Technical schools and university labs teach motion control on small mobile robots. They run these robots daily, store them between lessons and repair them at their own expense. They need a beginner's kit for a four-wheel-drive mecanum robot, which travels forwards, sideways and diagonally and turns on the spot. Students must be able to see and reach the working parts. Staff must be able to change worn or broken parts with hand tools.

The robot runs indoors on dry, hard floors with small steps at the joints. It must notice obstacles ahead, behind and on both sides. Students lean on it, push its controls and hold its wheels, so it must bear that. One control must stop all the motors, even with a computer connected. Labs already use the Arduino software and 12 V bench supplies.

This is a middle-priced product: purchase price matters, and so does the cost of keeping a fleet running. The maker is a small sheet-metal and electronics shop. It can pay for a few simple tools, but not for multi-stage dies, and it assembles by hand.

| Need | Target or limit |
|---|---|
| Volume | 500 a year |
| Payload | 3 kg |
| Storage space, ready to run | 360 x 360 x 160 mm high |
| Mass without payload | at most 4.5 kg |
| Speed on a level floor, loaded | at least 0.5 m/s |
| Drive power and supply | 68 W, 12 V class |
| Peak torque at each wheel | 1.2 N m |
| Continuous driving on one charge | at least 30 min |
| Clearance under the body | at least 25 mm |
| Step under one wheel, others still on the floor | 3 mm |
| Hand load on projecting parts and controls | 100 N |
| Programming | Arduino software, over USB |

The designer's answer:

**What the brief asks of the structure**

With a mass of 3.8 kg and 3 kg of payload, each wheel carries 6.8 x 9.81 / 4 = 17 N. The worst case is the robot resting on two wheels, at 33 N each. Mecanum wheels also push sideways at the floor; I allow 20 N. The 100 N hand load is larger than any of these, so it governs the sheet parts.

**Decisions**

1. **One flat deck above the motors.** A deck below the axles would lose both ends to the motors. They would leave 180 mm between them, while the pack, boards and controls need about 198 mm. Above the motors, a 260 x 174 mm deck with its top at 84 mm takes them all in the open.

2. **The deck is the suspension.** A closed box would be stiff in twist and would need sprung wheels. A 2.28 mm plate has a twist constant of 174 x 2.28³ / 3 = 687 mm⁴. With the empty robot's 9.3 N a wheel, it twists 9.3 x 260 x 160 / (26,000 x 687) = 0.022 rad before a wheel lifts. That is about 5.6 mm across the track. Parts screwed to the deck reduce this.

3. **In-line gearmotors set the width.** Each wheel has its own 17 W coreless motor, 64:1 planetary gearhead and encoder, 85 mm long in all. Opposite units end 2 mm apart at a 260 mm track. Belts would allow a narrower robot, but the storage space doesn't ask for one, and they add parts to maintain.
   - Needed: 1 m/s² loaded takes 6.8 x 0.05 / 4 = 0.09 N m a wheel, before roller friction.
   - Given: 14.1 mN m/A x 64 x 0.7 x 1.9 A (2 A less the idling current) = 1.2 N m peak, and 0.8 N m rated.
   - Bearings: the gearhead's two lie 10 mm apart and the wheel's middle is 55 mm from the inner one. The outer one carries 33 x 55 / 10 + 20 x 50 / 10 = about 280 N, against a 440 N rating.
   - Bracket: the same case gives 33 x 41 + 20 x 82 = 3.0 N m at the bend, or 40 MPa in 3 mm sheet.

4. **Nine rollers, held at both ends.** Half-rollers on one central plate would break the line of contact at the plate. Full rollers between two plates avoid that. A 47 mm roller at 45 degrees covers about 42 degrees of a 100 mm wheel. Nine at 40 degrees overlap, while eight at 45 degrees would leave gaps.

5. **Rollers on ball bearings that can't be overtightened.** Nuts clamp the tabs, inner rings and an aluminium tube into one solid stack. The nylon core has 0.86 mm of end play between the outer rings, so it can swell without loading the balls. TPU is moulded round the core. At 18,000 rollers a year, both moulds are worth having.

6. **Wheel plates folded in one stroke.** Each plate has nine tabs at 45 degrees. A press brake can't reach them, because the neighbouring blade passes about 2 mm from each tab. A progressive die is beyond the brief's tooling limit. I laser the blank, fold all nine tabs in a simple tool, one for each hand, then drill the axle holes in a jig.

7. **A nylon body for the wheel.** An aluminium spacer would add 0.18 kg a wheel and bring the robot to the 4.5 kg limit. The price is clamp load on plastic: I estimate 11 MPa under the bolts. An aluminium hub of 56.5 mm flange diameter takes the motor shaft and centres the spacer.

8. **Sensors level with the wheels.** Sensors at the deck's side edges would look out through a 110 mm gap between two wheels, 68 mm deep, and hear the wheels. Folded arms carry four dual ultrasonic sensors out to the robot's outline. Their single RS-485 chain needs one serial link instead of separate pins for each sensor.

9. **One button feeds the motors.** The pack's current passes through the latching button to both boards, and the motor rail has no other source. Diodes keep USB off that rail. Each board drives two motors and limits each to 2 A, so four draw 8 A under the pack's 10 A fuse.

10. **Wires in two bundles.** Each motor has two power wires and four encoder wires. Two motors share a bundle, which passes the deck through a rubber grommet. A third grommet takes the sensor bus.

11. **A charger of its own.** The pack charges at 12.6 V. A plain 12 V bench supply won't do, and one turned up too far could set the pack on fire. The kit therefore needs a 12.6 V lithium charger, not in the model yet, and the robot's keyed two-pole socket takes that charger's plug but no barrel plug or bench lead.

**Making**

- Deck, brackets and panel: 5052-H32, lasered and anodised; all but the flat deck are folded. The motor brackets are 3 mm sheet with a 3 mm bend radius, the rest 2.28 mm with 2.3 mm. 500 sets a year need no dies.
- Hubs and spacers: turned and drilled, 2,000 of each a year.
- Roller axles: cold-headed steel with rolled threads, zinc plated. Distance tubes: sawn from stock tube.
- Boards: FR4, assembled in the shop.
- Bought: gearmotors, bearings, transducers, an 11.1 V 3.5 Ah lithium-polymer pack, its charger and charge socket, button, connectors and fasteners.

**Assembly**

1. Fit the deck's grommets, standoffs, battery bracket and wired switch panel.
2. Screw on the four sensor arms, then the four drives.
3. Fit the controller and tighten its terminals before the expansion board covers them.
4. Stack each wheel with its outer plate loose. Lifting the plate 0.7 mm opens the tabs by 0.5 mm, and the rollers drop in. Push their axles through.
5. Drive in the spring pins that clock the plates, then tighten the wheel nuts and the roller nuts.
6. Slide each wheel onto its shaft where the Left and Right labels match, and tighten two set screws.
7. Strap in the pack and plug it in.

**Service**

A wheel comes off with two set screws, the pack with two straps and a plug. Transducers snap out and unplug. Changing one roller means slackening the whole wheel, which is the cost of the solid roller stack. All this takes hand tools only.

**Check against the brief**

| Target | Verdict |
|---|---|
| 500 a year, middle price | Processes suit the volume; price, tools and spares are to be costed before release |
| Payload 3 kg | Met for strength on two wheels: motor bracket 40 MPa; deck 102 MPa even if only 50 mm of it carried a bracket's 4.4 N m. Boards fill the middle of the deck, so a bulky load needs a plate above them; neither it nor its fixings are in the model yet |
| 360 x 360 x 160 mm | Met: 310 x 320 x 138 mm over sensors, bolt heads and buckles |
| 4.5 kg | Met: 3.8 kg |
| 0.5 m/s | Met at 11.1 V: 0.61 m/s running free (117 rpm), which leaves 18% for the load: 11.1 x 0.18 / 2.1 ohms = 0.95 A, or about 0.5 N m a wheel, where 1 m/s² takes 0.09. Near the end of a charge it is about 0.53 free, so the loaded speed there is to be tested |
| 68 W, 12 V class | Met by the motors' rating at 12 V: 4 x 17 W. At the pack's nominal 11.1 V they draw 62 W. A bench supply can run the robot only in place of the pack, through a fused lead that has still to be designed |
| 1.2 N m peak | Not shown: the sum gives 1.2 N m with no reserve, on an assumed 70% efficiency. Measure it before release; if it falls short, the current limit must rise. The set screws' grip under shock is to be tested |
| 30 min | To be tested: at rated motor load, electronics included, 3.5 Ah / 5.85 A = 36 min from a full drain, but 29 min if a fifth of the charge is kept back. A full 30 min there takes a 3.7 Ah pack. Level driving draws less |
| 25 mm clearance | Met for the body: 30 mm under the brackets. Hub flanges and wheel nuts, close beside the wheels, pass at 21.6 mm; if the buyer counts them as body, flange and bolt circle must shrink |
| 3 mm step | To be tested; about 5.6 mm for the bare deck |
| Hand load 100 N | Panel met: 101 MPa at the controls, 130 at its top edge. The button itself is to be tested. Battery bracket pushed at the middle of its top: met. With screws only behind the strap windows, its foot would twist past yield at about 70 N, so two more hold it between the windows. The 46 mm of bend there bears 100 x 54 / (46 x 2.28² / 6) = 135 MPa. At the screws, 5 mm behind the windows, the load has spread to about 56 mm, less two holes: 5,400 / (49.2 x 2.28² / 6) = 127 MPa. Long sensor arm met with the hand at its edge: it is 80 mm wide, which gives 100 x 78 / (73.2 x 2.28² / 6) = 123 MPa; 62 mm would give 163, about the sheet's guaranteed yield. Short arm met, pushed at its lower edge: 100 x 34 / (28 x 2.28² / 6) = 140 MPa across the transducer holes. A hand at a corner of any of these parts adds twist, which must be worked out before release. Wheel pushed sideways at its rim: missed. 100 x 50 / 10 = 500 N exceeds the gearhead bearing's 440 N. A push from the front at the wheel's outer edge is worse: 100 x (55 + 25) / 10 = 800 N, or 806 N with the robot's weight at right angles to it. The gearhead needs both bearings rated above that (the inner one carries 704), and a 6 mm shaft that stands 100 x 70 / 21 = 333 MPa. The motor bracket itself holds: low on the rim the push gives 8.2 N m, and 8,200 / (50 x 3² / 6) = 109 MPa at the bend, where 2.28 mm sheet would bear 189. Its first two nut holes leave 37.2 mm, which bears 147 MPa: close enough to yield to need a load test. The deck at 8.2 N m has to be worked out |
| One stop control | Met by the circuit; to be tested with USB connected |
| Obstacles on four sides | Layout met; range to be tested |
| Arduino software, USB | To be tested: the circuit has USB, but the board model shows neither its socket nor the processor; both must be added first |

Other weak spots:

- The nylon spacers may creep and relax the wheel bolts. Their clamp is to be tested over time, and metal sleeves added if it fades.
- There is no brake, so the robot can roll on a slope.
- A wheel held fast heats its motor with about 8 W until the program notices that the encoder has stopped. Students write that program, so each motor needs a thermal cut-out, set by test.
- The motor bridge's pinout and ratings must be checked against its data sheet before boards are ordered.

**Next: none of these changes is in the model below, and all hold up its release**

1. The motors' thermal cut-outs, since a hot motor can burn someone.
2. The gearmotor, for its bearings and shaft. Its nose sets the bracket's holes, and its length is to be checked: opposite units of the present length end only 2 mm apart.
3. The deck, should a wheel's 8.2 N m prove too much for it.
4. The parts still missing: the controller's processor and USB socket, the charger, the bench supply's lead, and the load plate with its fixings.

design.py (build123d, millimetres) builds the pieces and their assembly, and ends with product, the parts list, where each made piece names the folder of its shop programs. Its other words: bodies: what moves as one, the first standing still; joins: how the copies of a body hold; joints: a tree, each at 0 in the pose drawn; holds_by: the pair that keeps a setting, or hand, or load; couples: gears, screws, belts and cables; rolls: how it runs on the floor; cables: drawn only; order: each copy with the way it comes from, and how far; show: about six seconds of the product at work; along: threaded on before the wire is fixed; in_place: wound, tied or threaded where it sits; carries: the load of its use; yearly: how many are made in a year; spec: the ratings, loads, sizes and flows of such a product; drives: what moves each axis; tools: tool points with their payload; unit: two parts of one bought reducer or screw. Part 1 of 2:

FILE: design.py
"""Four-wheel mecanum robot kit. x is the rolling direction, the switch panel is at the front (+x)."""

import math

from build123d import *


# ---- Layout
WHEELBASE, TRACK = 210, 260
LENGTH, WIDTH, HEIGHT, CLEARANCE = 310, 320, 138, 30
GAUGE, BEND_R = 2.28, 2.3  # all sheet is 5052-H32, and all but the motor brackets of this gauge; its least bend radius rounds the brackets' corners
M25_CLEAR, M3_CLEAR, M5_CLEAR, INCH = 2.9, 3.4, 5.5, 25.4

# ---- Deck
DECK_L, DECK_W, DECK_TOP, DECK_CORNER = 260, 174, 84, 1.5
DECK_UNDER = DECK_TOP - GAUGE
GROMMETS = [(-94, 0), (70, 0), (0, 58)]  # the third passes the sensor bus
GROMMET_HOLE, GROMMET_D, GROMMET_BORE, GROMMET_LIP = 17, 22, 13, 2
BLIND_AT, BLIND_HOLE, BLIND_D, BLIND_H = (0, -58), 12, 16.5, 2.5
M5_CLOSE = 5.2  # two diagonal holes at each corner set a motor bracket square, within 0.4 degrees
CORNER_LABEL = (70, 68)  # under the deck, each corner has the label of the wheel that belongs there

# ---- Wheel
WHEEL_D, WHEEL_W, ROLLERS, ROLLER_SLANT = 100, 50, 9, 45
AXLE_Z = WHEEL_D / 2
ROLLER_D, ROLLER_END_D, ROLLER_L = 19, 12.9, 47
ROLLER_CIRCLE = (WHEEL_D - ROLLER_D) / 2
CORE_L, CORE_END_D, TAB_GAP = 47.6, 10.4, 49  # the nylon core has room to swell between its bearings, even on a short tube
CORE_D, CORE_BORE, CORE_WAIST, CORE_WAIST_Z = 11.6, 6, 5.5, 4  # the bore runs clear of the clamped tube, and keeps a loose one where the axle's point finds it
# Ball bearing R2-5 ZZ EE: its inner ring stands proud at both sides, and keeps the roller off the tab without a shim
BEARING_BORE, BEARING_D, BEARING_W, BEARING_PROUD, BEARING_RACE = INCH / 8, INCH * 5 / 16, INCH * 9 / 64, INCH / 64, 4.5
INNER_RING_W = BEARING_W + 2 * BEARING_PROUD
CORE_SEAT, SEAT_DEPTH = 7.86, 3.7  # deeper than the bearing sits, so that the tube sets the distance and no load locks the balls
TUBE_D, TUBE_WALL, TUBE_L = INCH * 3 / 16, 0.7, TAB_GAP - 2 * INNER_RING_W  # the nuts, 0.5 N m over their running torque, clamp tabs, inner rings and tube with 0.8 kN
PIN_D, PIN_L, PIN_THREAD = 3.12, 64, 3  # the shank is a slip fit in the bearings, and the threads pass them freely
PIN_THREAD_L = 5.8  # a nut can run only 0.6 past its seat, so the axle always stands a pitch out of the other
PIN_BLANK, PIN_RUN_OUT = 2.61, 0.5  # rolled from this diameter and plated, the thread lies in the middle of 6g
PIN_POINT, PIN_SLOT = 0.5, (0.5, 0.8)  # the points find the tube's bore; a screwdriver holds the inboard end
PLATE_BORE, BOLT_CIRCLE, BOLT_HOLE, BOLTS_ROUND = 30, 47.5, 5.3, 3
BOLT_TURN = {"left": -60, "right": 0}  # from a roller to a bolt
DOWEL_D, DOWEL_BORE, DOWEL_TURN = 4.5, 2.9, 60  # spring pins in the holes between the bolts clock the plates; no bolt passes these holes, so a plate goes on only with its tabs in line
LABEL_L, LABEL_W, LABEL_T = 29, 9, 0.1
PLATE_IN = WHEEL_W / 2 - GAUGE  # from the wheel's middle to a plate's inner face
TAB_ROOT_W, TAB_TIP_R, TAB_HOLE = 11.6, 4.3, M3_CLEAR
SLIT_AT, SLIT_R, BLADE_BULGE = (32.6, 7.8), 0.9, (42.4, -0.8)
TAB_KNEE = TAB_GAP / 2 / math.sin(math.radians(ROLLER_SLANT)) - PLATE_IN  # where a tab's inner face meets the plate's
TAB_SETBACK = BEND_R * math.tan(math.radians(ROLLER_SLANT / 2))
TAB_START = TAB_KNEE - TAB_SETBACK
TAB_REACH = (PLATE_IN - TAB_GAP / 2 * math.cos(math.radians(ROLLER_SLANT))) / math.sin(math.radians(ROLLER_SLANT)) - TAB_SETBACK  # end of bend to hole
SPACER_D, SPIGOT_D, SPIGOT_H, RECESS_D = 60, 29.7, 2.1, 23
RECESS_DEPTH, STEM_BORE, WASHER = 15, 12, (15, 5.3, 1.2)
EDGE = 0.5  # lead-in chamfers
# name, place along x and y, hand, angle of a roller as seen from outside
WHEELS = [("front left", 1, 1, "left", 55), ("front right", 1, -1, "right", 38), ("rear right", -1, -1, "left", 64), ("rear left", -1, 1, "right", 51)]

# ---- Hub
FLANGE_D, FLANGE_T, BOSS_D, BOSS_L, STEM_D = 56.5, 2.5, 16, 11.5, 11.85
STEM_L = WHEEL_W - RECESS_DEPTH  # the stem comes up to the recess's floor, so that the centre screw tightens on metal
HUB_BORE, HUB_BORE_L, HUB_TAP = 6, 33.5, 5
SET_SCREW, SET_SCREW_L, SET_SCREW_Z, SET_SCREW_ANGLES = 4, 5, -9, (60, 180)

# ---- Gearmotor and its bracket
MOTOR_D, GEARHEAD_L, MOTOR_L, SHAFT_D, SHAFT_L, STAGE_RATIO = 30, 33, 42, 5.98, 35, 4
SHAFT_FLAT, PILOT_D, PILOT_H, FACE_CIRCLE, FACE_DEPTH = 2.5, 16, 2, 24, 6
NOSE_L, NOSE_BORE, NOSE_BEARING_W = 14, 13, 5
RING_D, SUN_D, STAGE_L, CARRIER_T, MESH_PLAY = 24, 8, 5.5, 1.8, 0.15  # pitch circles, module 0.5
ROTOR_SHAFT_D, ENCODER_T, DISC_D, DISC_Z, DISC_SLOTS = 3, 1.6, 13, -81, 12
MOTOR_REAR = -GEARHEAD_L - MOTOR_L
MOTOR_PLUG_Z, MOTOR_PLUG_TOP, MOTOR_PLUG_PITCH, MOTOR_PLUG_W = -79.6, 17, 2, 8.6  # JST PH, four ways, for the encoder
MOTOR_TAGS, MOTOR_TAG_Y, MOTOR_TAG = 18, 8, (2.4, 0.5, 5)  # the motor comes with its black and red leads soldered to two tags
BRACKET_W, BRACKET_FACE, BRACKET_SCREWS, BRACKET_FIRST = 50, 89, 30, 13
BRACKET_DEPTH, BRACKET_CHAMFER, PILOT_HOLE = 51, 10, PILOT_D + 0.3
BRACKET_GAUGE, BRACKET_R = 3, 3  # a hand low on the wheel's rim would bend the thinner sheet past yield
CLINCH_D, CLINCH_H, CLINCH_HOLE, CLINCH_SHANK = 8.7, 2, 6.4, 0.9  # self-clinching nut M5

# ---- Ultrasonic sensors
ARM_W, ARM_CORNER, ARM_SCREWS, ARM_SCREW_IN, ARM_LAP = 62, 2, 42, 10, 17
LONG_ARM_W = 80  # bears a hand at its outer edge
EYE_PITCH, EYE_Z, EYE_RIM, EYE_NOSE, EYE_FACE, EYE_PROUD = 35.5, 64, 25.5, 16.5, 13.5, 5
EYE_HOLE, EYE_BODY, EYE_BACK = 17, 16.6, 5.5
CLIP_W, CLIP_T, CLIP_CATCH, KEY_W, KEY_H, KEY_PLAY = 4, 0.7, 0.4, 2, 1, 0.3  # two clips hold a transducer, a rib in a notch keeps it from turning
EYE_SOCKETS, EYE_WINDOW, EYE_WINDOW_Y = [(-9.7, 1.4), (9.7, 1.4)], (8, 6.4, 1), 0.3  # its lead and plug pass a window in the board
SIDE_FACE, END_FACE = WIDTH / 2 - EYE_PROUD, LENGTH / 2 - EYE_PROUD
SLOT_L, SLOT_W, SLOT_Z = 28, 6, 42.5
POST_PITCH, POST_Z, POST_L = 37, 40.5, 8
SENSOR_W, SENSOR_UP, SENSOR_DOWN = 58, 12.5, 27
SENSOR_SOCKETS = [(-21, 7), (21, 7)]  # bus in and out
# the way each faces (turned from -y), its face and the deck's edge behind it
SENSORS = [(0, SIDE_FACE, DECK_W / 2), (180, SIDE_FACE, DECK_W / 2), (90, END_FACE, DECK_L / 2), (270, END_FACE, DECK_L / 2)]

# ---- Boards; places on both count from the controller's near left corner
PCB_T, PITCH, TERMINAL_PITCH, BUS_PITCH = 1.6, 2.54, 5, 2.5
PIN_HOLE, TERMINAL_HOLE, POST_HOLE, MOUNT_HOLE = 1, 1.3, 2.7, 3.2
STACK_AT, STANDOFF_L, STACK_GAP = (-34.5, -42.5), 10, 11
CONTROLLER_W, CONTROLLER_L, BOARD_CORNER = 80, 90, 3
CONTROLLER_HOLES = [(5.5, 15.5), (8, 85), (66.5, 7.5), (72.5, 85)]
SHIELD_FROM, SHIELD_TO = (8.7, 15), (64, 83.5)
SERVO_PINS_X, ANALOG_PINS_X = 4.5, 68.2  # the middle rows of the controller's pin blocks; their plugs clear the expansion board by 0.4
CONTROLLER_Z = DECK_TOP + STANDOFF_L
SHIELD_Z = CONTROLLER_Z + PCB_T + STACK_GAP
SOCKET_H, SOCKET_DEPTH, HEADER_H, PLUG_H, PIN_SIDE = 8.5, 6.5, 2.5, 14, 0.64
TERMINAL_H, TERMINAL_FRONT, TERMINAL_BACK, TERMINAL_WIRE_Z = 10, 4.4, 3.4, 3.5
BUS_PLUG_H, GRIP = 9.5, 0.04  # a plug's contacts and shell grip by this much
# connectors by reference: ways, middle x and y, turn
STACK = {"J11": (8, 11, 52.83, 270), "J12": (8, 11, 30.99, 270), "J13": (6, 59.26, 37.59, 90), "J14": (6, 59.26, 55.37, 90)}  # Arduino shield pattern
CONTROLLER_TERMINALS = {"J1": (2, 8, 5, 0), "J4": (4, 25, 85.5, 180), "J5": (2, 51, 85.5, 180), "J10": (2, 62.2, 85.5, 180)}  # J10 hands the motor supply on
SHIELD_TERMINALS = {"J1": (2, 21.5, 20.5, 0), "J2": (2, 58.5, 20.5, 0), "J4": (4, 34, 79, 180), "J3": (2, 50.5, 79, 180)}  # J3, the motor supply
CONTROLLER_HEADERS = {"J6": (2, SERVO_PINS_X, 61, 90), "J7": (2, SERVO_PINS_X, 32, 90)}
SHIELD_HEADERS = {"J21": (4, 19, 56, 0), "J22": (4, 19, 61, 0), "J23": (4, 51.5, 53, 0), "J24": (4, 51.5, 59, 0), "J6": (4, 11, 70.2, 90)}
SHIELD_BUS = {"J5": (4, 60, 74, 90)}

# ---- Battery, its bracket and straps
BATTERY_L, BATTERY_H, BATTERY_T, BATTERY_EDGE, BATTERY_Y = 98, 48, 21, 3, 3  # 390 Wh a litre: three flat cells and their board, between two glass-fibre plates in a shrink sleeve
WALL_AT, WALL_L, WALL_FOOT, WALL_CORNER, WALL_SCREW = (-63, 2.5), 98, 17.5, 4, 11
STRAP_PITCH, STRAP_W, STRAP_T, STRAP_SLOT = 68, 20, 1.2, (22, 2.4)
WALL_SCREWS = (-STRAP_PITCH / 2, -14, 14, STRAP_PITCH / 2)  # the inner two hold the foot between the strap windows
STRAP_TOP = STRAP_T + BATTERY_H  # where the strap's underside passes the wall
WINDOW_UP, WINDOW_IN = 6, 6
BUCKLE_BARS, BUCKLE_BAR_W, BUCKLE_BAR_H, BUCKLE_L, BUCKLE_W = (-17.5, -7.5), 4.4, 2.4, 28, 17
BUCKLE_Z = STRAP_TOP + STRAP_T + BUCKLE_BAR_H / 2
TAIL_L, TAIL_T, TAIL_LIFTS = 21, 1.5, (0, 5.2)

# ---- Switch panel
PANEL_X, PANEL_W, PANEL_SIDE, PANEL_FOOT, PANEL_CORNER = 102, 64, 10.5, 16, 2
PANEL_NOTCH, PANEL_TOE_GAP = 6, 0.4  # relief where two bends meet, and play under the flanges
PANEL_SCREW_IN, PANEL_SCREWS = 11, 43
CONTROLS_Z, CONTROLS_PITCH, BUTTON_THREAD, JACK_THREAD, PANEL_PLAY = 126, 29, 16, 12, 0.3
BUTTON_D, BUTTON_BEZEL, BUTTON_BACK, BUTTON_CAP_D, BUTTON_PROUD, BUTTON_TRAVEL = 18, 7, 22, 15, 3.5, 2
JACK_D, JACK_PROUD, JACK_BACK, JACK_LUGS = 14, 6, 11, 5.5
BUTTON_THREAD_L, BUTTON_NUT_H, JACK_NUT_H = 11, 7, 3
BUTTON_LUGS, LUG = (8, 6), (2.8, 0.5, 5)

# ---- Harness
POWER_PLUG, POWER_POLES = (10, 28, 7), 4.6  # mini Tamiya pair
POWER_PLUGS = [((83.5, -8, 92), 0), ((35, 59, 104), 65)]
SLEEVE_D, SLEEVE_BORE, SLEEVE_L = 5.2, 4.3, 14  # takes two 18 AWG wires side by side
SHRINK_L, SHRINK_T = 18, 0.5
TIE_W, TIE_T, FLAG_W, FLAG_L, FLAG_TILT, FLAG_YAW = 2.5, 1, 12.5, 24, -10, -15

BASE = (Align.CENTER, Align.CENTER, Align.MIN)
TOP = (Align.CENTER, Align.CENTER, Align.MAX)


def polar(r, angle):
    return r * math.cos(math.radians(angle)), r * math.sin(math.radians(angle))


def turned(point, angle):
    c, s = polar(1, angle)
    return point[0] * c - point[1] * s, point[0] * s + point[1] * c


def row(count, pitch):
    return [(k - (count - 1) / 2) * pitch for k in range(count)]


def pins_of(connector, pitch):
    ways, x, y, turn = connector
    return [(x + polar(u, turn)[0], y + polar(u, turn)[1]) for u in row(ways, pitch)]


BRACKET_HOLES = [(x, BRACKET_FIRST + k * BRACKET_SCREWS) for x in row(2, BRACKET_SCREWS) for k in range(2)]
BOLT_ANGLES = [k * 360 / BOLTS_ROUND for k in range(BOLTS_ROUND)]
FACE_HOLES = [polar(FACE_CIRCLE / 2, 45 + 90 * k) for k in range(4)]
DECK_M5 = [(sx * WHEELBASE / 2 + x, sy * (BRACKET_FACE - y)) for _, sx, sy, *_ in WHEELS for x, y in BRACKET_HOLES]
DECK_CLOSE = [at for k, at in enumerate(DECK_M5) if k % 4 in (0, 3)]
DECK_ARMS = [turned((x, ARM_SCREW_IN - edge), turn) for turn, _, edge in SENSORS for x in row(2, ARM_SCREWS)]
DECK_POSTS = [(STACK_AT[0] + x, STACK_AT[1] + y) for x, y in CONTROLLER_HOLES]
DECK_WALL = [(WALL_AT[0] + WALL_SCREW, WALL_AT[1] + y) for y in WALL_SCREWS]
DECK_PANEL = [(PANEL_X - PANEL_SCREW_IN, y) for y in row(2, PANEL_SCREWS)]


# ================================================================ sheet metal
def angle_section(plane, along, up, t, r):
    """Section of an angle with its outer corner at the origin; the legs' lengths carry their signs."""
    u, v = math.copysign(t, along), math.copysign(t, up)
    with BuildSketch(plane) as section:
        with BuildLine():
            FilletPolyline((along, 0), (0, 0), (0, up), radius=r + t)
            FilletPolyline((along, v), (u, v), (u, up), radius=r)
            Line((along, 0), (along, v))
            Line((0, up), (u, up))
        make_face()
    return section.sketch


def make_deck():
    with BuildPart() as deck:
        with BuildSketch():
            RectangleRounded(DECK_L, DECK_W, DECK_CORNER)
        extrude(amount=GAUGE)
        for places, d in ((DECK_CLOSE, M5_CLOSE), ([at for at in DECK_M5 if at not in DECK_CLOSE], M5_CLEAR),
                          (DECK_ARMS + DECK_POSTS + DECK_WALL + DECK_PANEL, M3_CLEAR), (GROMMETS, GROMMET_HOLE), ([BLIND_AT], BLIND_HOLE)):
            with Locations(*places):
                Hole(d / 2)
    return deck.part


def make_motor_bracket():
    """Origin on the outer corner; the flange runs to +y under the deck, the face hangs down."""
    with BuildPart() as bracket:
        extrude(angle_section(Plane.YZ, BRACKET_DEPTH, CLEARANCE - DECK_UNDER, BRACKET_GAUGE, BRACKET_R), amount=BRACKET_W / 2, both=True)
        chamfer(bracket.edges().filter_by(Axis.Y).group_by(Axis.Z)[0], BRACKET_CHAMFER)
        with BuildSketch():
            with Locations(*BRACKET_HOLES):
                Circle(CLINCH_HOLE / 2)
        extrude(amount=-BRACKET_GAUGE, mode=Mode.SUBTRACT)
        with BuildSketch(Plane.XZ):
            with Locations((0, AXLE_Z - DECK_UNDER)):
                Circle(PILOT_HOLE / 2)
                with Locations(*FACE_HOLES):
                    Circle(M3_CLEAR / 2)
        extrude(amount=-BRACKET_GAUGE, mode=Mode.SUBTRACT)
    return bracket.part


def sensor_bracket(reach, width):
    """Origin on the outer corner; reach is from the face to the deck's edge."""
    with BuildPart() as bracket:
        extrude(angle_section(Plane.YZ, reach + ARM_LAP, CLEARANCE - DECK_UNDER, GAUGE, BEND_R), amount=width / 2, both=True)
        fillet(bracket.edges().filter_by(Axis.Y).group_by(Axis.Z)[0] + bracket.edges().filter_by(Axis.Z).group_by(Axis.Y)[-1], ARM_CORNER)
        with BuildSketch():
            with Locations(*[(x, reach + ARM_SCREW_IN) for x in row(2, ARM_SCREWS)]):
                Circle(M3_CLEAR / 2)
        extrude(amount=-GAUGE, mode=Mode.SUBTRACT)
        with BuildSketch(Plane.XZ):
            with Locations(*[(x, EYE_Z - DECK_UNDER) for x in row(2, EYE_PITCH)]):
                Circle(EYE_HOLE / 2)
                Rectangle(KEY_W + KEY_PLAY, EYE_HOLE / 2 + KEY_H, align=(Align.CENTER, Align.MAX))
            with Locations(*[(x, POST_Z - DECK_UNDER) for x in row(2, POST_PITCH)]):
                Circle(M25_CLEAR / 2)
            with Locations((0, SLOT_Z - DECK_UNDER)):
                RectangleRounded(SLOT_L, SLOT_W, ARM_CORNER)
        extrude(amount=-GAUGE, mode=Mode.SUBTRACT)
    return bracket.part


def make_long_sensor_bracket():
    return sensor_bracket(SIDE_FACE - DECK_W / 2, LONG_ARM_W)


def make_short_sensor_bracket():
    return sensor_bracket(END_FACE - DECK_L / 2, ARM_W)


def make_battery_bracket():
    """Origin on the outer corner; the foot runs to +x. Each strap passes a slot at the top and a window through the bend."""
    with BuildPart() as bracket:
        extrude(angle_section(Plane.XZ, WALL_FOOT, HEIGHT - DECK_TOP, GAUGE, BEND_R), amount=WALL_L / 2, both=True)
        fillet(bracket.edges().filter_by(Axis.X).group_by(Axis.Z)[-1] + bracket.edges().filter_by(Axis.Z).group_by(Axis.X)[-1], WALL_CORNER)
        with Locations(*[(0, y, 0) for y in row(2, STRAP_PITCH)]):
            Box(2 * WINDOW_IN, STRAP_SLOT[0], 2 * WINDOW_UP, mode=Mode.SUBTRACT)
        with Locations(*[(WALL_SCREW, y, GAUGE) for y in WALL_SCREWS]):
            Hole(M3_CLEAR / 2, GAUGE)
        with BuildSketch(Plane.YZ):
            with Locations(*[(y, STRAP_TOP + STRAP_T / 2) for y in row(2, STRAP_PITCH)]):
                RectangleRounded(*STRAP_SLOT, 2 * EDGE)
        extrude(amount=GAUGE, mode=Mode.SUBTRACT)
    return bracket.part


def make_switch_panel():
    """Origin under the outer face; the foot and the two side flanges point to -x."""
    web = PANEL_W - 2 * (GAUGE + BEND_R)
    with BuildPart() as panel:
        extrude(angle_section(Plane.XZ, -PANEL_FOOT, PANEL_NOTCH, GAUGE, BEND_R), amount=web / 2, both=True)
        fillet(panel.edges().filter_by(Axis.Z).group_by(Axis.X)[0], PANEL_CORNER)
        with BuildSketch(Plane.XY.offset(PANEL_NOTCH)):
            with Locations((-PANEL_SIDE, 0)):
                RectangleRounded(2 * PANEL_SIDE, PANEL_W, BEND_R + GAUGE)
                RectangleRounded(2 * (PANEL_SIDE - GAUGE), PANEL_W - 2 * GAUGE, BEND_R, mode=Mode.SUBTRACT)
                Rectangle(PANEL_SIDE, PANEL_W, align=(Align.MAX, Align.CENTER), mode=Mode.SUBTRACT)
        extrude(amount=HEIGHT - DECK_TOP - PANEL_NOTCH)
        with Locations(*[(-PANEL_SIDE, y, PANEL_TOE_GAP) for y in row(2, PANEL_W - GAUGE)]):
            Box(PANEL_SIDE - PANEL_NOTCH, GAUGE, PANEL_NOTCH, align=(Align.MIN, Align.CENTER, Align.MIN))
        fillet(panel.edges().filter_by(Axis.Y).group_by(Axis.Z)[-1].group_by(Axis.X)[0], PANEL_CORNER)
        with Locations(*[(-PANEL_SCREW_IN, y, GAUGE) for y in row(2, PANEL_SCREWS)]):
            Hole(M3_CLEAR / 2, GAUGE)
        with BuildSketch(Plane.YZ):
            for y, thread in zip(row(2, CONTROLS_PITCH), (BUTTON_THREAD, JACK_THREAD)):
                with Locations((y, CONTROLS_Z - DECK_TOP)):
                    Circle((thread + PANEL_PLAY) / 2)
        extrude(amount=-GAUGE, mode=Mode.SUBTRACT)
    return panel.part


# ================================================================ wheel
def blade_points():
    """One blade of a left plate, its tab left off: back edge, bend line, slit. The next back edge starts where the slit ends."""
    x, y = SLIT_AT
    slit = [(x + SLIT_R, y), (x, y - SLIT_R), (x - SLIT_R, y)]
    back = [turned(slit[-1], -360 / ROLLERS), BLADE_BULGE, (ROLLER_CIRCLE + TAB_ROOT_W / 2, TAB_START)]
    return back, (ROLLER_CIRCLE - TAB_ROOT_W / 2, TAB_START), slit


def tab_flank():
    """Where a tab's straight flank meets its round tip, across from the hole and along from the bend's end."""
    lean = math.atan2(TAB_REACH, TAB_ROOT_W / 2) - math.acos(TAB_TIP_R / math.hypot(TAB_REACH, TAB_ROOT_W / 2))
    return TAB_TIP_R * math.cos(lean), TAB_REACH - TAB_TIP_R * math.sin(lean)


def wheel_plate(bolt_turn):
    """A left-handed plate. The inner face lies on z = 0; nine tabs are folded down together in a forming tool, square to their rollers, and then drilled."""
    back, root, slit = blade_points()
    across, along = tab_flank()
    hinge = Axis((ROLLER_CIRCLE, TAB_START, -BEND_R), (-1, 0, 0))
    leaf = Plane(Pos(hinge.position) * Rot(-ROLLER_SLANT, 0, 0) * Pos(0, 0, BEND_R))
    with BuildPart() as tab:
        with BuildSketch(Plane.XZ.offset(-TAB_START)):
            with Locations((ROLLER_CIRCLE, GAUGE / 2)):
                Rectangle(TAB_ROOT_W, GAUGE)
        revolve(axis=hinge, revolution_arc=ROLLER_SLANT)
        with BuildSketch(leaf):
            with BuildLine():
                Polyline((-across, along), (-TAB_ROOT_W / 2, 0), (TAB_ROOT_W / 2, 0), (across, along))
                ThreePointArc((across, along), (0, TAB_REACH + TAB_TIP_R), (-across, along))
            make_face()
            with Locations((0, TAB_REACH)):
                Circle(TAB_HOLE / 2, mode=Mode.SUBTRACT)
        extrude(amount=GAUGE, dir=leaf.z_dir)
    with BuildPart() as plate:
        with BuildSketch():
            with BuildLine():
                for k in range(ROLLERS):
                    at = lambda points: [turned(p, k * 360 / ROLLERS) for p in points]
                    ThreePointArc(*at(back))
                    Polyline(*at([back[-1], root, slit[0]]))
                    ThreePointArc(*at(slit))
            make_face()
            Circle(PLATE_BORE / 2, mode=Mode.SUBTRACT)
            for turn, hole in ((bolt_turn, BOLT_HOLE), (bolt_turn + DOWEL_TURN, DOWEL_D)):
                with PolarLocations(BOLT_CIRCLE / 2, BOLTS_ROUND, turn):
                    Circle(hole / 2, mode=Mode.SUBTRACT)
        extrude(amount=GAUGE, dir=(0, 0, 1))
        with PolarLocations(0, ROLLERS):
            add(tab.part)
    return plate.part


def make_left_wheel_plate():
    return wheel_plate(BOLT_TURN["left"])


def make_right_wheel_plate():
    left = wheel_plate(BOLT_TURN["right"])
    with BuildPart() as plate:
        add(left)
        mirror(about=Plane.XZ, mode=Mode.REPLACE)
    return plate.part


def make_wheel_spacer():
    """Origin in the wheel's middle; the recess faces +z, the hub's stem comes from -z."""
    end = PLATE_IN + SPIGOT_H
    with BuildPart() as spacer:
        Cylinder(SPACER_D / 2, 2 * PLATE_IN)
        Cylinder(SPIGOT_D / 2, 2 * end)
        with Locations((0, 0, WHEEL_W / 2 - RECESS_DEPTH)):
            Cylinder(RECESS_D / 2, RECESS_DEPTH, align=BASE, mode=Mode.SUBTRACT)
        Hole(STEM_BORE / 2)
        rounds = spacer.edges().filter_by(GeomType.CIRCLE)
        chamfer([e for e in rounds if abs(abs(e.center().Z) - end) < 0.01 or e.radius > SPIGOT_D / 2 + 1], EDGE)
        for turn, hole in ((0, M5_CLEAR), (DOWEL_TURN, DOWEL_D)):
            with PolarLocations(BOLT_CIRCLE / 2, BOLTS_ROUND, turn):
                Hole(hole / 2)
    return spacer.part


def make_hub():
    """Origin on the face that bears on the inner plate; the boss takes the 6 mm motor shaft."""
    rear = -FLANGE_T - BOSS_L
    with BuildPart() as hub:
        Cylinder(FLANGE_D / 2, FLANGE_T, align=TOP)
        Cylinder(BOSS_D / 2, -rear, align=TOP)
        Cylinder(STEM_D / 2, STEM_L, align=BASE)
        with Locations((0, 0, rear)):
            Cylinder(HUB_BORE / 2, HUB_BORE_L, align=BASE, mode=Mode.SUBTRACT)
        rounds = hub.edges().filter_by(GeomType.CIRCLE)
        chamfer(rounds.group_by(Axis.Z)[0] + rounds.group_by(Axis.Z)[-1] + rounds.group_by(SortBy.RADIUS)[-1], EDGE)
        with Locations((0, 0, rear + HUB_BORE_L)):
            Cone(HUB_BORE / 2, 0, HUB_BORE / 2 / math.tan(math.radians(59)), align=BASE, mode=Mode.SUBTRACT)
        Hole(HUB_TAP / 2)
        with PolarLocations(BOLT_CIRCLE / 2, BOLTS_ROUND):
            Hole(M5_CLEAR / 2)
        with Locations(*[Pos(0, 0, SET_SCREW_Z) * Rot(0, 0, a) * Rot(0, 90, 0) for a in SET_SCREW_ANGLES]):
            Cylinder(SET_SCREW / 2, BOSS_D, align=BASE, mode=Mode.SUBTRACT)
    return hub.part


def core_outline():
    return [(CORE_END_D / 2, -CORE_L / 2), (CORE_D / 2, 0), (CORE_END_D / 2, CORE_L / 2)]


def core_bore():
    """From the top down: lead-in, seat of an R2-5 bearing, drafted waist, and the same again."""
    seat = [(CORE_SEAT / 2 + 0.3, CORE_L / 2), (CORE_SEAT / 2, CORE_L / 2 - 0.3), (CORE_SEAT / 2, CORE_L / 2 - SEAT_DEPTH), (CORE_BORE / 2, CORE_L / 2 - SEAT_DEPTH)]
    return seat + [(CORE_WAIST / 2, CORE_WAIST_Z)] + [(r, -z) for r, z in reversed(seat)]


def revolved(points):
    with BuildPart() as body:
        with BuildSketch(Plane.XZ):
            Polygon(*points, align=None)
        revolve(axis=Axis.Z)
    return body.part


def ring(outside, bore, height):
    with BuildPart() as part:
        Cylinder(outside / 2, height, align=BASE)
        Hole(bore / 2)
    return part.part


def make_roller_core():
    return revolved(core_outline() + core_bore())


def make_roller_tread():
    """The barrel's arc keeps the wheel round as seen along its axle."""
    inner = (CORE_D + (CORE_END_D - CORE_D) * ROLLER_L / CORE_L) / 2
    with BuildPart() as tread:
        with BuildSketch(Plane.XZ):
            with BuildLine():
                ThreePointArc((ROLLER_END_D / 2, -ROLLER_L / 2), (ROLLER_D / 2, 0), (ROLLER_END_D / 2, ROLLER_L / 2))
                Polyline((ROLLER_END_D / 2, ROLLER_L / 2), (inner, ROLLER_L / 2), (CORE_D / 2, 0), (inner, -ROLLER_L / 2), (ROLLER_END_D / 2, -ROLLER_L / 2))
            make_face()
        revolve(axis=Axis.Z)
    return tread.part


def make_distance_tube():
    return ring(TUBE_D, TUBE_D - 2 * TUBE_WALL, TUBE_L)


def make_roller_axle():
    with BuildPart() as axle:
        Cylinder(PIN_BLANK / 2, PIN_L)
        Cylinder(PIN_D / 2, PIN_L - 2 * (PIN_THREAD_L + PIN_RUN_OUT))
        with Locations(*[(0, 0, z) for z in row(2, PIN_L - PIN_THREAD_L)]):
            Cylinder(PIN_THREAD / 2, PIN_THREAD_L)
        ends = axle.edges().filter_by(GeomType.CIRCLE).group_by(Axis.Z)
        chamfer(ends[0] + ends[-1], PIN_POINT)
        with Locations((0, 0, -PIN_L / 2)):
            Box(PIN_THREAD, *PIN_SLOT, align=BASE, mode=Mode.SUBTRACT)
    return axle.part


# ================================================================ boards
def make_controller_board():
    with BuildPart() as board:
        with BuildSketch():
            RectangleRounded(CONTROLLER_W, CONTROLLER_L, BOARD_CORNER, align=Align.MIN)
            with Locations(*CONTROLLER_HOLES):
                Circle(MOUNT_HOLE / 2, mode=Mode.SUBTRACT)
            with Locations(*[p for c in [*STACK.values(), *CONTROLLER_HEADERS.values()] for p in pins_of(c, PITCH)]):
                Circle(PIN_HOLE / 2, mode=Mode.SUBTRACT)
            with Locations(*[p for c in CONTROLLER_TERMINALS.values() for p in pins_of(c, TERMINAL_PITCH)]):
                Circle(TERMINAL_HOLE / 2, mode=Mode.SUBTRACT)
        extrude(amount=PCB_T)
    return board.part


def make_expansion_board():
    with BuildPart() as board:
        with BuildSketch():
            with Locations(SHIELD_FROM):
                RectangleRounded(SHIELD_TO[0] - SHIELD_FROM[0], SHIELD_TO[1] - SHIELD_FROM[1], BOARD_CORNER / 3, align=Align.MIN)
            with Locations(*[p for c in [*STACK.values(), *SHIELD_HEADERS.values()] for p in pins_of(c, PITCH)], *pins_of(SHIELD_BUS["J5"], BUS_PITCH)):
                Circle(PIN_HOLE / 2, mode=Mode.SUBTRACT)
            with Locations(*[p for c in SHIELD_TERMINALS.values() for p in pins_of(c, TERMINAL_PITCH)]):
                Circle(TERMINAL_HOLE / 2, mode=Mode.SUBTRACT)
        extrude(amount=PCB_T)
    return board.part


def make_sensor_board():
    """Origin between the transducers, which stand on the underside."""
    with BuildPart() as board:
        with BuildSketch():
            with Locations((0, (SENSOR_UP - SENSOR_DOWN) / 2)):
                RectangleRounded(SENSOR_W, SENSOR_UP + SENSOR_DOWN, BOARD_CORNER)
            with Locations(*[(x, POST_Z - EYE_Z) for x in row(2, POST_PITCH)]):
                Circle(POST_HOLE / 2, mode=Mode.SUBTRACT)
            with Locations(*[p for ways, places in ((2, EYE_SOCKETS), (4, SENSOR_SOCKETS)) for at in places for p in pins_of((ways, *at, 0), BUS_PITCH)]):
                Circle(PIN_HOLE / 2, mode=Mode.SUBTRACT)
            with Locations(*[(x, EYE_WINDOW_Y) for x in row(2, EYE_PITCH)]):
                RectangleRounded(*EYE_WINDOW, mode=Mode.SUBTRACT)
        extrude(amount=PCB_T)
    return board.part


# ================================================================ bought: the gearmotor
# Origin on the gearhead's face, the shaft along +z. Gears stand at their pitch circles
def make_gearhead():
    with BuildPart() as housing:
        Cylinder(MOTOR_D / 2, GEARHEAD_L, align=TOP)
        Cylinder(PILOT_D / 2, PILOT_H, align=BASE)
        chamfer(housing.edges().filter_by(GeomType.CIRCLE).group_by(Axis.Z)[-1] + housing.edges().filter_by(GeomType.CIRCLE).group_by(SortBy.RADIUS)[-1], 0.3)
        with Locations((0, 0, -NOSE_L)):
            Cylinder(NOSE_BORE / 2, NOSE_L + PILOT_H / 2, align=BASE, mode=Mode.SUBTRACT)
            Cylinder(RING_D / 2, 3 * STAGE_L + EDGE, align=TOP, mode=Mode.SUBTRACT)
        Hole(SUN_D / 2 + EDGE)
        with Locations(*FACE_HOLES):
            Cylinder(1.5, FACE_DEPTH, align=TOP, mode=Mode.SUBTRACT)
    return housing.part


def make_output_bearing():
    with BuildPart() as bearing:
        Cylinder(NOSE_BORE / 2, NOSE_BEARING_W, align=BASE)
        Hole(HUB_BORE / 2 + 0.01)
        with BuildSketch(Plane.XY, Plane.XY.offset(NOSE_BEARING_W)):
            Circle(NOSE_BORE / 2 - 1)
            Circle(HUB_BORE / 2 + 1, mode=Mode.SUBTRACT)
        extrude(amount=0.3, both=True, mode=Mode.SUBTRACT)
    return bearing.part


def carrier():
    """A carrier disc under z = 0 with three planets on its pins."""
    with BuildPart() as stage:
        Cylinder(RING_D / 2 - 1, CARRIER_T, align=TOP)
        with Locations((0, 0, -CARRIER_T)):
            with PolarLocations((RING_D + SUN_D) / 4, 3):
                Cylinder(1.5, STAGE_L - CARRIER_T - MESH_PLAY, align=TOP)
                with Locations((0, 0, -MESH_PLAY)):
                    Cylinder((RING_D - SUN_D) / 4 - MESH_PLAY, STAGE_L - CARRIER_T - 3 * MESH_PLAY, align=TOP)
    return stage.part


def make_planet_stage():
    planets = carrier()
    with BuildPart() as stage:
        add(planets)
        Cylinder(SUN_D / 2, STAGE_L - CARRIER_T - MESH_PLAY, align=BASE)
    return stage.part


def make_output_shaft():
    planets = carrier()
    with BuildPart() as shaft:
        with Locations((0, 0, -NOSE_L - MESH_PLAY)):
            add(planets)
            Cylinder(SHAFT_D / 2, SHAFT_L + NOSE_L + MESH_PLAY, align=BASE)
        chamfer(shaft.edges().group_by(Axis.Z)[-1], 0.4)
        with Locations((0, 0, PILOT_H + MESH_PLAY)):
            Cylinder(SUN_D / 2, 0.7, align=BASE)  # retaining ring
        with Locations((SHAFT_FLAT, 0, 2 * PILOT_H)):
            Box(SHAFT_D, SHAFT_D, SHAFT_L, align=(Align.MIN, Align.CENTER, Align.MIN), mode=Mode.SUBTRACT)
    return shaft.part


def make_motor_case():
    """Steel can and brush cap; the magnet hangs from the front wall inside the winding."""
    with BuildPart() as case:
        with Locations((0, 0, -GEARHEAD_L)):
            Cylinder(MOTOR_D / 2, MOTOR_L, align=TOP)
            chamfer(case.edges().filter_by(GeomType.CIRCLE), 0.3)
            with Locations((0, 0, -3)):
                Cylinder(MOTOR_D / 2 - 2.5, MOTOR_L - 6, align=TOP, mode=Mode.SUBTRACT)
                Cylinder(MOTOR_D / 2 - 5, MOTOR_L - 15, align=TOP)
            Hole(ROTOR_SHAFT_D / 2 + 0.02)
        with Locations((0, 0, MOTOR_REAR + 3)):
            with GridLocations(9.4, 0, 2, 1):
                Box(3, 3, 4, align=BASE)  # brushes
    return case.part


def make_motor_rotor():
    """Shaft, sun pinion, self-supporting cup winding and commutator."""
    pinion = -NOSE_L - MESH_PLAY - 2 * STAGE_L - CARRIER_T - MESH_PLAY
    with BuildPart() as rotor:
        with Locations((0, 0, MOTOR_REAR + 8)):
            Cylinder(MOTOR_D / 2 - 3, MOTOR_L - 12, align=BASE)
            with Locations((0, 0, 2.5)):
                Cylinder(MOTOR_D / 2 - 4.5, MOTOR_L, align=BASE, mode=Mode.SUBTRACT)
            Cylinder(3, 4.8, align=TOP)
        with Locations((0, 0, pinion)):
            Cylinder(SUN_D / 2, pinion + GEARHEAD_L - MESH_PLAY, align=TOP)
            Cylinder(ROTOR_SHAFT_D / 2, pinion - DISC_Z + 3, align=TOP)
    return rotor.part


def make_encoder_disc():
    with BuildPart() as disc:
        with Locations((0, 0, DISC_Z)):
            Cylinder(DISC_D / 2, 0.8)
            Cylinder(3, 3, align=TOP)
            with PolarLocations(DISC_D / 2 - 1.6, DISC_SLOTS):
                Box(2, 1.2, 2, mode=Mode.SUBTRACT)
            Hole(ROTOR_SHAFT_D / 2)
    return disc.part


def make_encoder_board():
    with BuildPart() as board:
        with Locations((0, 0, MOTOR_REAR)):
            Cylinder(MOTOR_D / 2, ENCODER_T, align=TOP)
            Hole(ROTOR_SHAFT_D)
        with Locations(*[(x, MOTOR_TAG_Y, MOTOR_REAR - ENCODER_T) for x in row(2, MOTOR_TAGS)]):
            Box(*MOTOR_TAG, align=TOP)
    return board.part


def make_encoder_fork():
    with BuildPart() as fork:
        with Locations((0, -7, MOTOR_REAR - ENCODER_T)):
            Box(6, 6.6, 8.4, align=TOP)
        with Locations((0, 0, DISC_Z)):
            Cylinder(DISC_D / 2 + 1, 2.4, mode=Mode.SUBTRACT)
    return fork.part


def make_motor_socket():
    with BuildPart() as socket:
        with Locations((0, 11, MOTOR_PLUG_Z)):
            Box(MOTOR_PLUG_W + 1.4, 7, 2 * (MOTOR_REAR - ENCODER_T - MOTOR_PLUG_Z))
        with Locations((0, MOTOR_PLUG_TOP - 4, MOTOR_PLUG_Z)):
            Box(MOTOR_PLUG_W, 8, 4.4, mode=Mode.SUBTRACT)
    return socket.part


def make_motor_plug():
    with BuildPart() as plug:
        with Locations((0, MOTOR_PLUG_TOP - 4, MOTOR_PLUG_Z)):
            Box(MOTOR_PLUG_W + GRIP, 8, 4.4)
        with BuildSketch(Plane.XZ.offset(-MOTOR_PLUG_TOP)):
            with Locations(*[(x, MOTOR_PLUG_Z) for x in row(4, MOTOR_PLUG_PITCH)]):
                Rectangle(1.6, 1.8)
        extrude(amount=2, mode=Mode.SUBTRACT)
    return plug.part


# ================================================================ bought: fasteners and bearings
def make_bearing_outer():
    return ring(BEARING_D, BEARING_RACE + 0.1, BEARING_W)


def make_bearing_inner():
    return ring(BEARING_RACE, BEARING_BORE, INNER_RING_W)


def make_washer():
    """ISO 7093."""
    return ring(*WASHER)


def make_spring_pin():
    """ISO 8752, as it sits in its holes."""
    with BuildPart() as pin:
        Cylinder((DOWEL_D + GRIP) / 2, WHEEL_W, align=BASE)
        chamfer(pin.edges().filter_by(GeomType.CIRCLE), 0.3)
        Hole(DOWEL_BORE / 2)
        Box(DOWEL_D, 0.3, WHEEL_W, align=(Align.MIN, Align.CENTER, Align.MIN), mode=Mode.SUBTRACT)
    return pin.part


def make_clinch_nut():
    with BuildPart() as nut:
        Cylinder(CLINCH_D / 2, CLINCH_H, align=BASE)
        Cylinder(CLINCH_HOLE / 2, CLINCH_SHANK, align=TOP)
        Hole(2.5)
    return nut.part


def make_label():
    with BuildPart() as label:
        with BuildSketch():
            RectangleRounded(LABEL_W, LABEL_L, 1)
        extrude(amount=LABEL_T)
    return label.part


def make_cap_screw(length, d=5, head=8.5, key=4):
    """ISO 4762."""
    with BuildPart() as screw:
        Cylinder(head / 2, d, align=BASE)
        Cylinder(d / 2, length, align=TOP)
        chamfer(screw.edges().group_by(Axis.Z)[-1], 0.08 * d)
        chamfer(screw.edges().group_by(Axis.Z)[0], 0.12 * d)
        with BuildSketch(Plane.XY.offset(d)):
            RegularPolygon(key / 2, 6, major_radius=False)
        extrude(amount=-0.55 * d, mode=Mode.SUBTRACT)
    return screw.part


def make_pan_screw(d, length):
    """ISO 7045."""
    head, high = {2.5: (5, 2.1), 3: (5.6, 2.4)}[d]
    with BuildPart() as screw:
        Cylinder(head / 2, high, align=BASE)
        fillet(screw.edges().group_by(Axis.Z)[-1], 0.55 * high)
        Cylinder(d / 2, length, align=TOP)
        chamfer(screw.edges().group_by(Axis.Z)[0], 0.12 * d)
        with BuildSketch(Plane.XY.offset(high)):
            Rectangle(d, d / 4)
            Rectangle(d / 4, d)
        extrude(amount=-0.6 * high, mode=Mode.SUBTRACT)
    return screw.part


def make_set_screw():
    """ISO 4026."""
    with BuildPart() as screw:
        Cylinder(SET_SCREW / 2, SET_SCREW_L, align=TOP)
        chamfer(screw.edges().group_by(Axis.Z)[0], 0.12 * SET_SCREW)
        with BuildSketch():
            RegularPolygon(1, 6, major_radius=False)
        extrude(amount=-1.95, mode=Mode.SUBTRACT)
    return screw.part


def hexagon(flats, bore, height):
    with BuildPart() as part:
        with BuildSketch():
            RegularPolygon(flats / 2, 6, major_radius=False)
            Circle(bore / 2, mode=Mode.SUBTRACT)
        extrude(amount=height)
    return part.part


def make_lock_nut(d):
    """ISO 10511."""
    flats, steel, high = {3: (5.5, 2.4, 4), 5: (8, 4.7, 6.2)}[d]
    body = hexagon(flats, d, steel)
    with BuildPart() as nut:
        add(body)
        with Locations((0, 0, steel)):
            Cone(0.47 * flats, 0.4 * flats, high - steel, align=BASE)
        Hole(d / 2)
    return nut.part


def make_board_standoff():
    return hexagon(4.7, 3, STANDOFF_L)


def make_sensor_standoff():
    return hexagon(4, 2.5, POST_L)


def make_grommet():
    """Pushed in from above; a tapered lip springs out under the deck."""
    r = GROMMET_HOLE / 2
    with BuildPart() as grommet:
        Cylinder(GROMMET_D / 2, GROMMET_LIP, align=BASE)
        Cylinder(r, GAUGE, align=TOP)
        with Locations((0, 0, -GAUGE)):
            Cone(r - 0.5, r + 0.8, GROMMET_LIP, align=TOP)
        Hole(GROMMET_BORE / 2)
        fillet(grommet.edges().group_by(Axis.Z)[-1], 0.8 * GROMMET_LIP)
    return grommet.part


def make_blind_plug():
    r = BLIND_HOLE / 2
    with BuildPart() as plug:
        Cylinder(BLIND_D / 2, BLIND_H, align=BASE)
        fillet(plug.edges().group_by(Axis.Z)[-1], 0.9 * BLIND_H)
        Cylinder(r, GAUGE, align=TOP)
        with Locations((0, 0, -GAUGE)):
            Cone(r - 0.5, r + 1, GROMMET_LIP, align=TOP)
        Cylinder(r - 2, GAUGE + GROMMET_LIP, align=TOP, mode=Mode.SUBTRACT)
    return plug.part


# ================================================================ bought: electrics
def make_transducer():
    """Origin on the bracket's face, looking along +z. The clips spring from its back, and catch behind the sheet."""
    body, barb, root = EYE_BODY / 2, EYE_HOLE / 2 + CLIP_CATCH, GAUGE + EYE_BACK - 2 * EDGE
    with BuildPart() as clip:
        with BuildSketch(Plane.XZ):
            Polygon((body - CLIP_T, -root), (body, -root), (barb, -GAUGE - EDGE), (barb, -GAUGE), (body, -GAUGE), (body, -EDGE), (body - CLIP_T, -EDGE), align=None)
        revolve(axis=Axis.Z)
        Box(barb, CLIP_W, root, align=(Align.MIN, Align.CENTER, Align.MAX), mode=Mode.INTERSECT)
    with BuildPart() as eye:
        with BuildSketch(Plane.XZ):
            with BuildLine():
                SagittaArc((EYE_RIM / 2, 0), (EYE_NOSE / 2, 0.7 * EYE_PROUD), -0.7)
                Polyline((EYE_NOSE / 2, 0.7 * EYE_PROUD), (EYE_NOSE / 2 - 0.4, EYE_PROUD), (EYE_FACE / 2 + 0.3, EYE_PROUD), (EYE_FACE / 2, EYE_PROUD - 1.5), (EYE_FACE / 3, EYE_PROUD - 1.5),
                         (EYE_FACE / 3 - 0.4, EYE_PROUD - 0.7), (0, EYE_PROUD - 0.7), (0, -GAUGE - EYE_BACK), (EYE_BODY / 2 - EDGE, -GAUGE - EYE_BACK), (EYE_BODY / 2, EDGE - GAUGE - EYE_BACK), (EYE_BODY / 2, 0), (EYE_RIM / 2, 0))
            make_face()
        revolve(axis=Axis.Z)
        Box(KEY_W, EYE_BODY / 2 + KEY_H, GAUGE + EYE_BACK / 2, align=(Align.CENTER, Align.MAX, Align.MAX))
        with PolarLocations(EYE_BODY / 2, 2):
            Box(4 * CLIP_T, CLIP_W + 2 * EDGE, root, align=TOP, mode=Mode.SUBTRACT)
        with PolarLocations(0, 2):
            add(clip.part)
    return eye.part


def pin_row(ways, pitch, low, high, side=PIN_SIDE):
    with BuildPart() as pins:
        with Locations(*[(x, 0, low) for x in row(ways, pitch)]):
            Box(side, side, high - low, align=BASE)
    return pins.part


def make_socket_strip(ways, tails):
    """2.54 mm socket strip; with long tails it is a stacking header."""
    pins, holes = pin_row(ways, PITCH, -PCB_T - tails, 0), pin_row(ways, PITCH, SOCKET_H - SOCKET_DEPTH, SOCKET_H, PIN_SIDE - GRIP)
    with BuildPart() as strip:
        Box(ways * PITCH, PITCH, SOCKET_H, align=BASE)
        add(pins)
        add(holes, mode=Mode.SUBTRACT)
        with Locations(*[(x, 0, SOCKET_H) for x in row(ways, PITCH)]):
            Box(1.3, 1.3, EDGE, align=TOP, mode=Mode.SUBTRACT)
    return strip.part


def make_pin_header(ways):
    pins = pin_row(ways, PITCH, -PCB_T - 1.3, HEADER_H + 6)
    with BuildPart() as header:
        Box(ways * PITCH, PITCH, HEADER_H, align=BASE)
        add(pins)
    return header.part


def make_header_plug(ways):
    holes = pin_row(ways, PITCH, 0, 7, PIN_SIDE - GRIP)
    with BuildPart() as plug:
        Box(ways * PITCH, PITCH, PLUG_H, align=BASE)
        add(holes, mode=Mode.SUBTRACT)
        with Locations(*[(x, 0, PLUG_H) for x in row(ways, PITCH)]):
            Box(1.7, 1.7, 3, align=TOP, mode=Mode.SUBTRACT)
    return plug.part

def make_terminal(ways):
    """5 mm screw terminal, made up of two-way blocks; the wires come from -y."""
    places = row(ways, TERMINAL_PITCH)
    with BuildPart() as block:
        with BuildSketch(Plane.YZ):
            Polygon((-TERMINAL_FRONT, 0), (TERMINAL_BACK, 0), (TERMINAL_BACK, 6), (2.4, TERMINAL_H), (-2.6, TERMINAL_H), (-TERMINAL_FRONT, 6), align=None)
        extrude(amount=ways * TERMINAL_PITCH / 2, both=True)
        with Locations(*[(x, 0, 0) for x in places]):
            Cylinder(0.5, PCB_T + 1.5, align=TOP)
            with Locations((0, 0, TERMINAL_H)):
                Cylinder(1.8, 1.2, align=TOP, mode=Mode.SUBTRACT)
                Box(3, 0.6, 1.9, align=TOP, mode=Mode.SUBTRACT)
            with Locations((0, -TERMINAL_FRONT, TERMINAL_WIRE_Z)):
                Box(3.2, 2 * TERMINAL_FRONT, 3.2, mode=Mode.SUBTRACT)
            with Locations((0, TERMINAL_BACK, TERMINAL_WIRE_Z)):
                Box(3.2, 2, 3.2, mode=Mode.SUBTRACT)
            with Locations((0, -TERMINAL_FRONT, 0)):
                Box(0.8, 2, 1.2, align=BASE, mode=Mode.SUBTRACT)
        for x in row(ways // 2 - 1, 2 * TERMINAL_PITCH):
            with Locations((x, 0, 6)):
                Box(0.3, 2 * TERMINAL_FRONT, TERMINAL_H, align=BASE, mode=Mode.SUBTRACT)
    return block.part


def make_xh_socket(ways):
    """JST XH."""
    pins = pin_row(ways, BUS_PITCH, -PCB_T - 1.3, 0)
    with BuildPart() as socket:
        Box(ways * BUS_PITCH + 2.4, 5.8, 7, align=BASE)
        add(pins)
        with Locations((0, 0, 2)):
            Box(ways * BUS_PITCH + 0.8, 4.2, 5, align=BASE, mode=Mode.SUBTRACT)
            with Locations((0, -2.5, 0)):
                Box(2, 0.8, 5, align=BASE, mode=Mode.SUBTRACT)
    return socket.part


def make_xh_plug(ways):
    with BuildPart() as plug:
        with Locations((0, 0, 2)):
            Box(ways * BUS_PITCH + 0.8 + GRIP, 4.2, BUS_PLUG_H - 2, align=BASE)
            with Locations((0, -2.5, 0)):
                Box(1.8, 0.8, 5, align=BASE)  # key
        with Locations((0, 0, BUS_PLUG_H)):
            Box(ways * BUS_PITCH - 0.6, 2.8, 2, align=TOP, mode=Mode.SUBTRACT)
    return plug.part


def make_button_body():
    """16 mm latching button; origin on the panel's outer face, looking along +z."""
    with BuildPart() as body:
        Cylinder(BUTTON_D / 2, BUTTON_BEZEL, align=BASE)
        chamfer(body.edges().group_by(Axis.Z)[-1], EDGE)
        Cylinder(BUTTON_THREAD / 2, BUTTON_THREAD_L, align=TOP)
        Cylinder(BUTTON_THREAD / 2 - 0.7, BUTTON_BACK - 7, align=TOP)
        with Locations((0, 0, BUTTON_BEZEL)):
            Cylinder(BUTTON_CAP_D / 2 + 0.1, 4 + BUTTON_TRAVEL, align=TOP, mode=Mode.SUBTRACT)
        with Locations((0, 0, BUTTON_BEZEL - 1)):
            Cylinder(BUTTON_CAP_D / 2 + 0.6, 3 + BUTTON_TRAVEL, align=TOP, mode=Mode.SUBTRACT)
    return body.part


def make_button_cap():
    with BuildPart() as cap:
        with Locations((0, 0, BUTTON_BEZEL - 4)):
            Cylinder(BUTTON_CAP_D / 2, 4 + BUTTON_PROUD, align=BASE)
            fillet(cap.edges().group_by(Axis.Z)[-1], 1)
            Cylinder(BUTTON_CAP_D / 2 + 0.5, 3, align=BASE)
    return cap.part


def make_contact_block():
    with BuildPart() as block:
        with Locations((0, 0, 7 - BUTTON_BACK)):
            Cylinder(BUTTON_THREAD / 2 - 0.7, 7, align=TOP)
            Box(BUTTON_THREAD, 12, 7, align=TOP, mode=Mode.INTERSECT)
        with Locations((0, 0, -BUTTON_BACK)):
            with GridLocations(*BUTTON_LUGS, 2, 2):
                Box(*LUG, align=TOP)
    return block.part


def make_button_nut():
    with BuildPart() as nut:
        Cylinder(9.8, BUTTON_NUT_H, align=BASE)
        Hole(BUTTON_THREAD / 2)
        with PolarLocations(10.2, 12):
            Cylinder(1.1, BUTTON_NUT_H, align=BASE, mode=Mode.SUBTRACT)
    return nut.part


def make_charge_socket():
    """Metal two-pole panel socket with an M12 thread; its key and sunk contacts suit the charger's plug only."""
    with BuildPart() as socket:
        Cylinder(JACK_D / 2, JACK_PROUD, align=BASE)
        chamfer(socket.edges().group_by(Axis.Z)[-1], EDGE)
        Cylinder(JACK_THREAD / 2, JACK_BACK, align=TOP)
        with Locations((0, 0, JACK_PROUD)):
            Cylinder(4.2, 8, align=TOP, mode=Mode.SUBTRACT)
        with Locations((0, 0, JACK_PROUD - 1)):
            Cylinder(3, 8, align=TOP)
            Box(1.2, 4.6, 8, align=(Align.CENTER, Align.MIN, Align.MAX))  # key
            with Locations(*[(x, 0, 0) for x in row(2, 2.8)]):
                Cylinder(0.5, 5, align=TOP, mode=Mode.SUBTRACT)
        with Locations(*[(x, 0, -JACK_BACK) for x in row(2, JACK_LUGS)]):
            Box(*LUG, align=TOP)
    return socket.part


def make_sleeve():
    """A crimped 2.8 mm receptacle in its insulating sleeve."""
    with BuildPart() as sleeve:
        Cylinder(SLEEVE_D / 2, SLEEVE_L, align=TOP)
        chamfer(sleeve.edges().group_by(Axis.Z)[-1], 0.6)
        Box(LUG[0], LUG[1] - GRIP, LUG[2], align=TOP, mode=Mode.SUBTRACT)
        with Locations((0, 0, -SLEEVE_L)):
            Cylinder(SLEEVE_BORE / 2, 6, align=BASE, mode=Mode.SUBTRACT)
    return sleeve.part


def make_socket_nut():
    return hexagon(15, JACK_THREAD, JACK_NUT_H)


def make_battery():
    """Origin under the middle of the face that lies on the bracket."""
    with BuildPart() as pack:
        Box(BATTERY_T, BATTERY_L, BATTERY_H, align=(Align.MAX, Align.CENTER, Align.MIN))
        fillet(pack.edges(), BATTERY_EDGE)
        with BuildSketch(Plane.XZ.offset(BATTERY_L / 2), Plane.XZ.offset(-BATTERY_L / 2)):
            with Locations((-BATTERY_T / 2, BATTERY_H / 2)):
                SlotOverall(BATTERY_H - 10, BATTERY_T - 7, rotation=90)  # the sleeve's open ends
        extrude(amount=0.4, both=True, mode=Mode.SUBTRACT)
    return pack.part


def make_strap():
    """In the battery bracket's frame: round the pack and the wall, with an eye on each bar of the buckle."""
    inside = (BATTERY_T + GAUGE, STRAP_TOP - STRAP_T)
    with BuildPart() as strap:
        with BuildSketch(Plane.XZ):
            with Locations(((GAUGE - BATTERY_T) / 2, (STRAP_TOP + STRAP_T) / 2)):
                RectangleRounded(inside[0] + 2 * STRAP_T, inside[1] + 2 * STRAP_T, STRAP_T + EDGE)
                RectangleRounded(*inside, EDGE, mode=Mode.SUBTRACT)
            with Locations((sum(BUCKLE_BARS) / 2, BUCKLE_Z)):
                Rectangle(BUCKLE_BARS[1] - BUCKLE_BARS[0], 2 * BUCKLE_BAR_W, mode=Mode.SUBTRACT)
            with Locations(*[(x, BUCKLE_Z) for x in BUCKLE_BARS]):
                SlotOverall(BUCKLE_BAR_W + 2 * STRAP_T, BUCKLE_BAR_H + 2 * STRAP_T)
                SlotOverall(BUCKLE_BAR_W, BUCKLE_BAR_H, mode=Mode.SUBTRACT)
        extrude(amount=STRAP_W / 2, both=True)
    return strap.part


def make_buckle():
    with BuildPart() as buckle:
        with BuildSketch(Plane.XZ):
            with Locations(*[(x, BUCKLE_Z) for x in BUCKLE_BARS]):
                SlotOverall(BUCKLE_BAR_W - 0.1, BUCKLE_BAR_H - 0.1)
        extrude(amount=BUCKLE_L / 2 - 1, both=True)
        for y in (-BUCKLE_L / 2, STRAP_W / 2 + 0.3):
            with BuildSketch(Plane.XZ.offset(-y)):
                with Locations((sum(BUCKLE_BARS) / 2, BUCKLE_Z)):
                    SlotOverall(BUCKLE_W, BUCKLE_BAR_H + 2)
            extrude(amount=(STRAP_W - BUCKLE_L) / 2 + 0.3)
        ends = buckle.faces().sort_by(Axis.Y)
        fillet(ends[0].edges() + ends[-1].edges(), 1.5)
    return buckle.part


def make_strap_tail():
    with BuildPart() as tail:
        with BuildSketch():
            Rectangle(TAIL_L - STRAP_W / 2, STRAP_W, align=(Align.MAX, Align.CENTER))
            with Locations((STRAP_W / 2 - TAIL_L, 0)):
                Circle(STRAP_W / 2)
        extrude(amount=TAIL_T)
    return tail.part


def make_power_plug():
    """A mated two-pole pair with its latch; the leads leave along y."""
    w, length, h = POWER_PLUG
    with BuildPart() as plug:
        Box(w, length, h)
        fillet(plug.edges().filter_by(Axis.Y), 1)
        with Locations((0, 2, h / 2)):
            Box(3.5, 12, 1.2, align=BASE)
        with Locations(*[(x, y, 0) for x in row(2, POWER_POLES) for y in row(2, length)]):
            Box(3.8, 8, 4.6, mode=Mode.SUBTRACT)
    return plug.part


def make_lead_sleeve():
    """Heat-shrink tube over the pack's two leads, which run along y."""
    with BuildPart() as sleeve:
        with BuildSketch(Plane.XZ):
            SlotOverall(*[size + 2 * SHRINK_T for size in LEAD_PAIR])
            SlotOverall(*LEAD_PAIR, mode=Mode.SUBTRACT)
        extrude(amount=SHRINK_L / 2, both=True)
    return sleeve.part


def make_tie(across, through, flag=False):
    """A cable tie drawn tight round a bundle that runs along y."""
    with BuildPart() as tie:
        with BuildSketch(Plane.XZ):
            SlotOverall(across + 2 * TIE_T, through + 2 * TIE_T)
            SlotOverall(across, through, mode=Mode.SUBTRACT)
        extrude(amount=TIE_W / 2, both=True)
        with Locations((0, 0, through / 2 + TIE_T / 2)):
            Box(4.5, 4.5, 3.8, align=BASE)
        if flag:
            with BuildSketch(Plane(Pos(across / 2 + TIE_T, 0, 0) * Rot(FLAG_TILT, 0, FLAG_YAW))):
                Rectangle(TIE_T, TIE_W - TIE_T)
                with Locations((TIE_T / 3, 0)):
                    RectangleRounded(FLAG_W, FLAG_L, 1.5, align=(Align.MIN, Align.CENTER))
            extrude(amount=0.4 * TIE_T, both=True)
    return tie.part


# ================================================================ places
FLIP = Rot(180, 0, 0)
SIDES = [Pos(sx * WHEELBASE / 2, 0, 0) * Rot(0, 0, 90 + 90 * sy) for _, sx, sy, *_ in WHEELS]  # -y points outward
BRACKETS = [side * Pos(0, -BRACKET_FACE, DECK_UNDER) for side in SIDES]
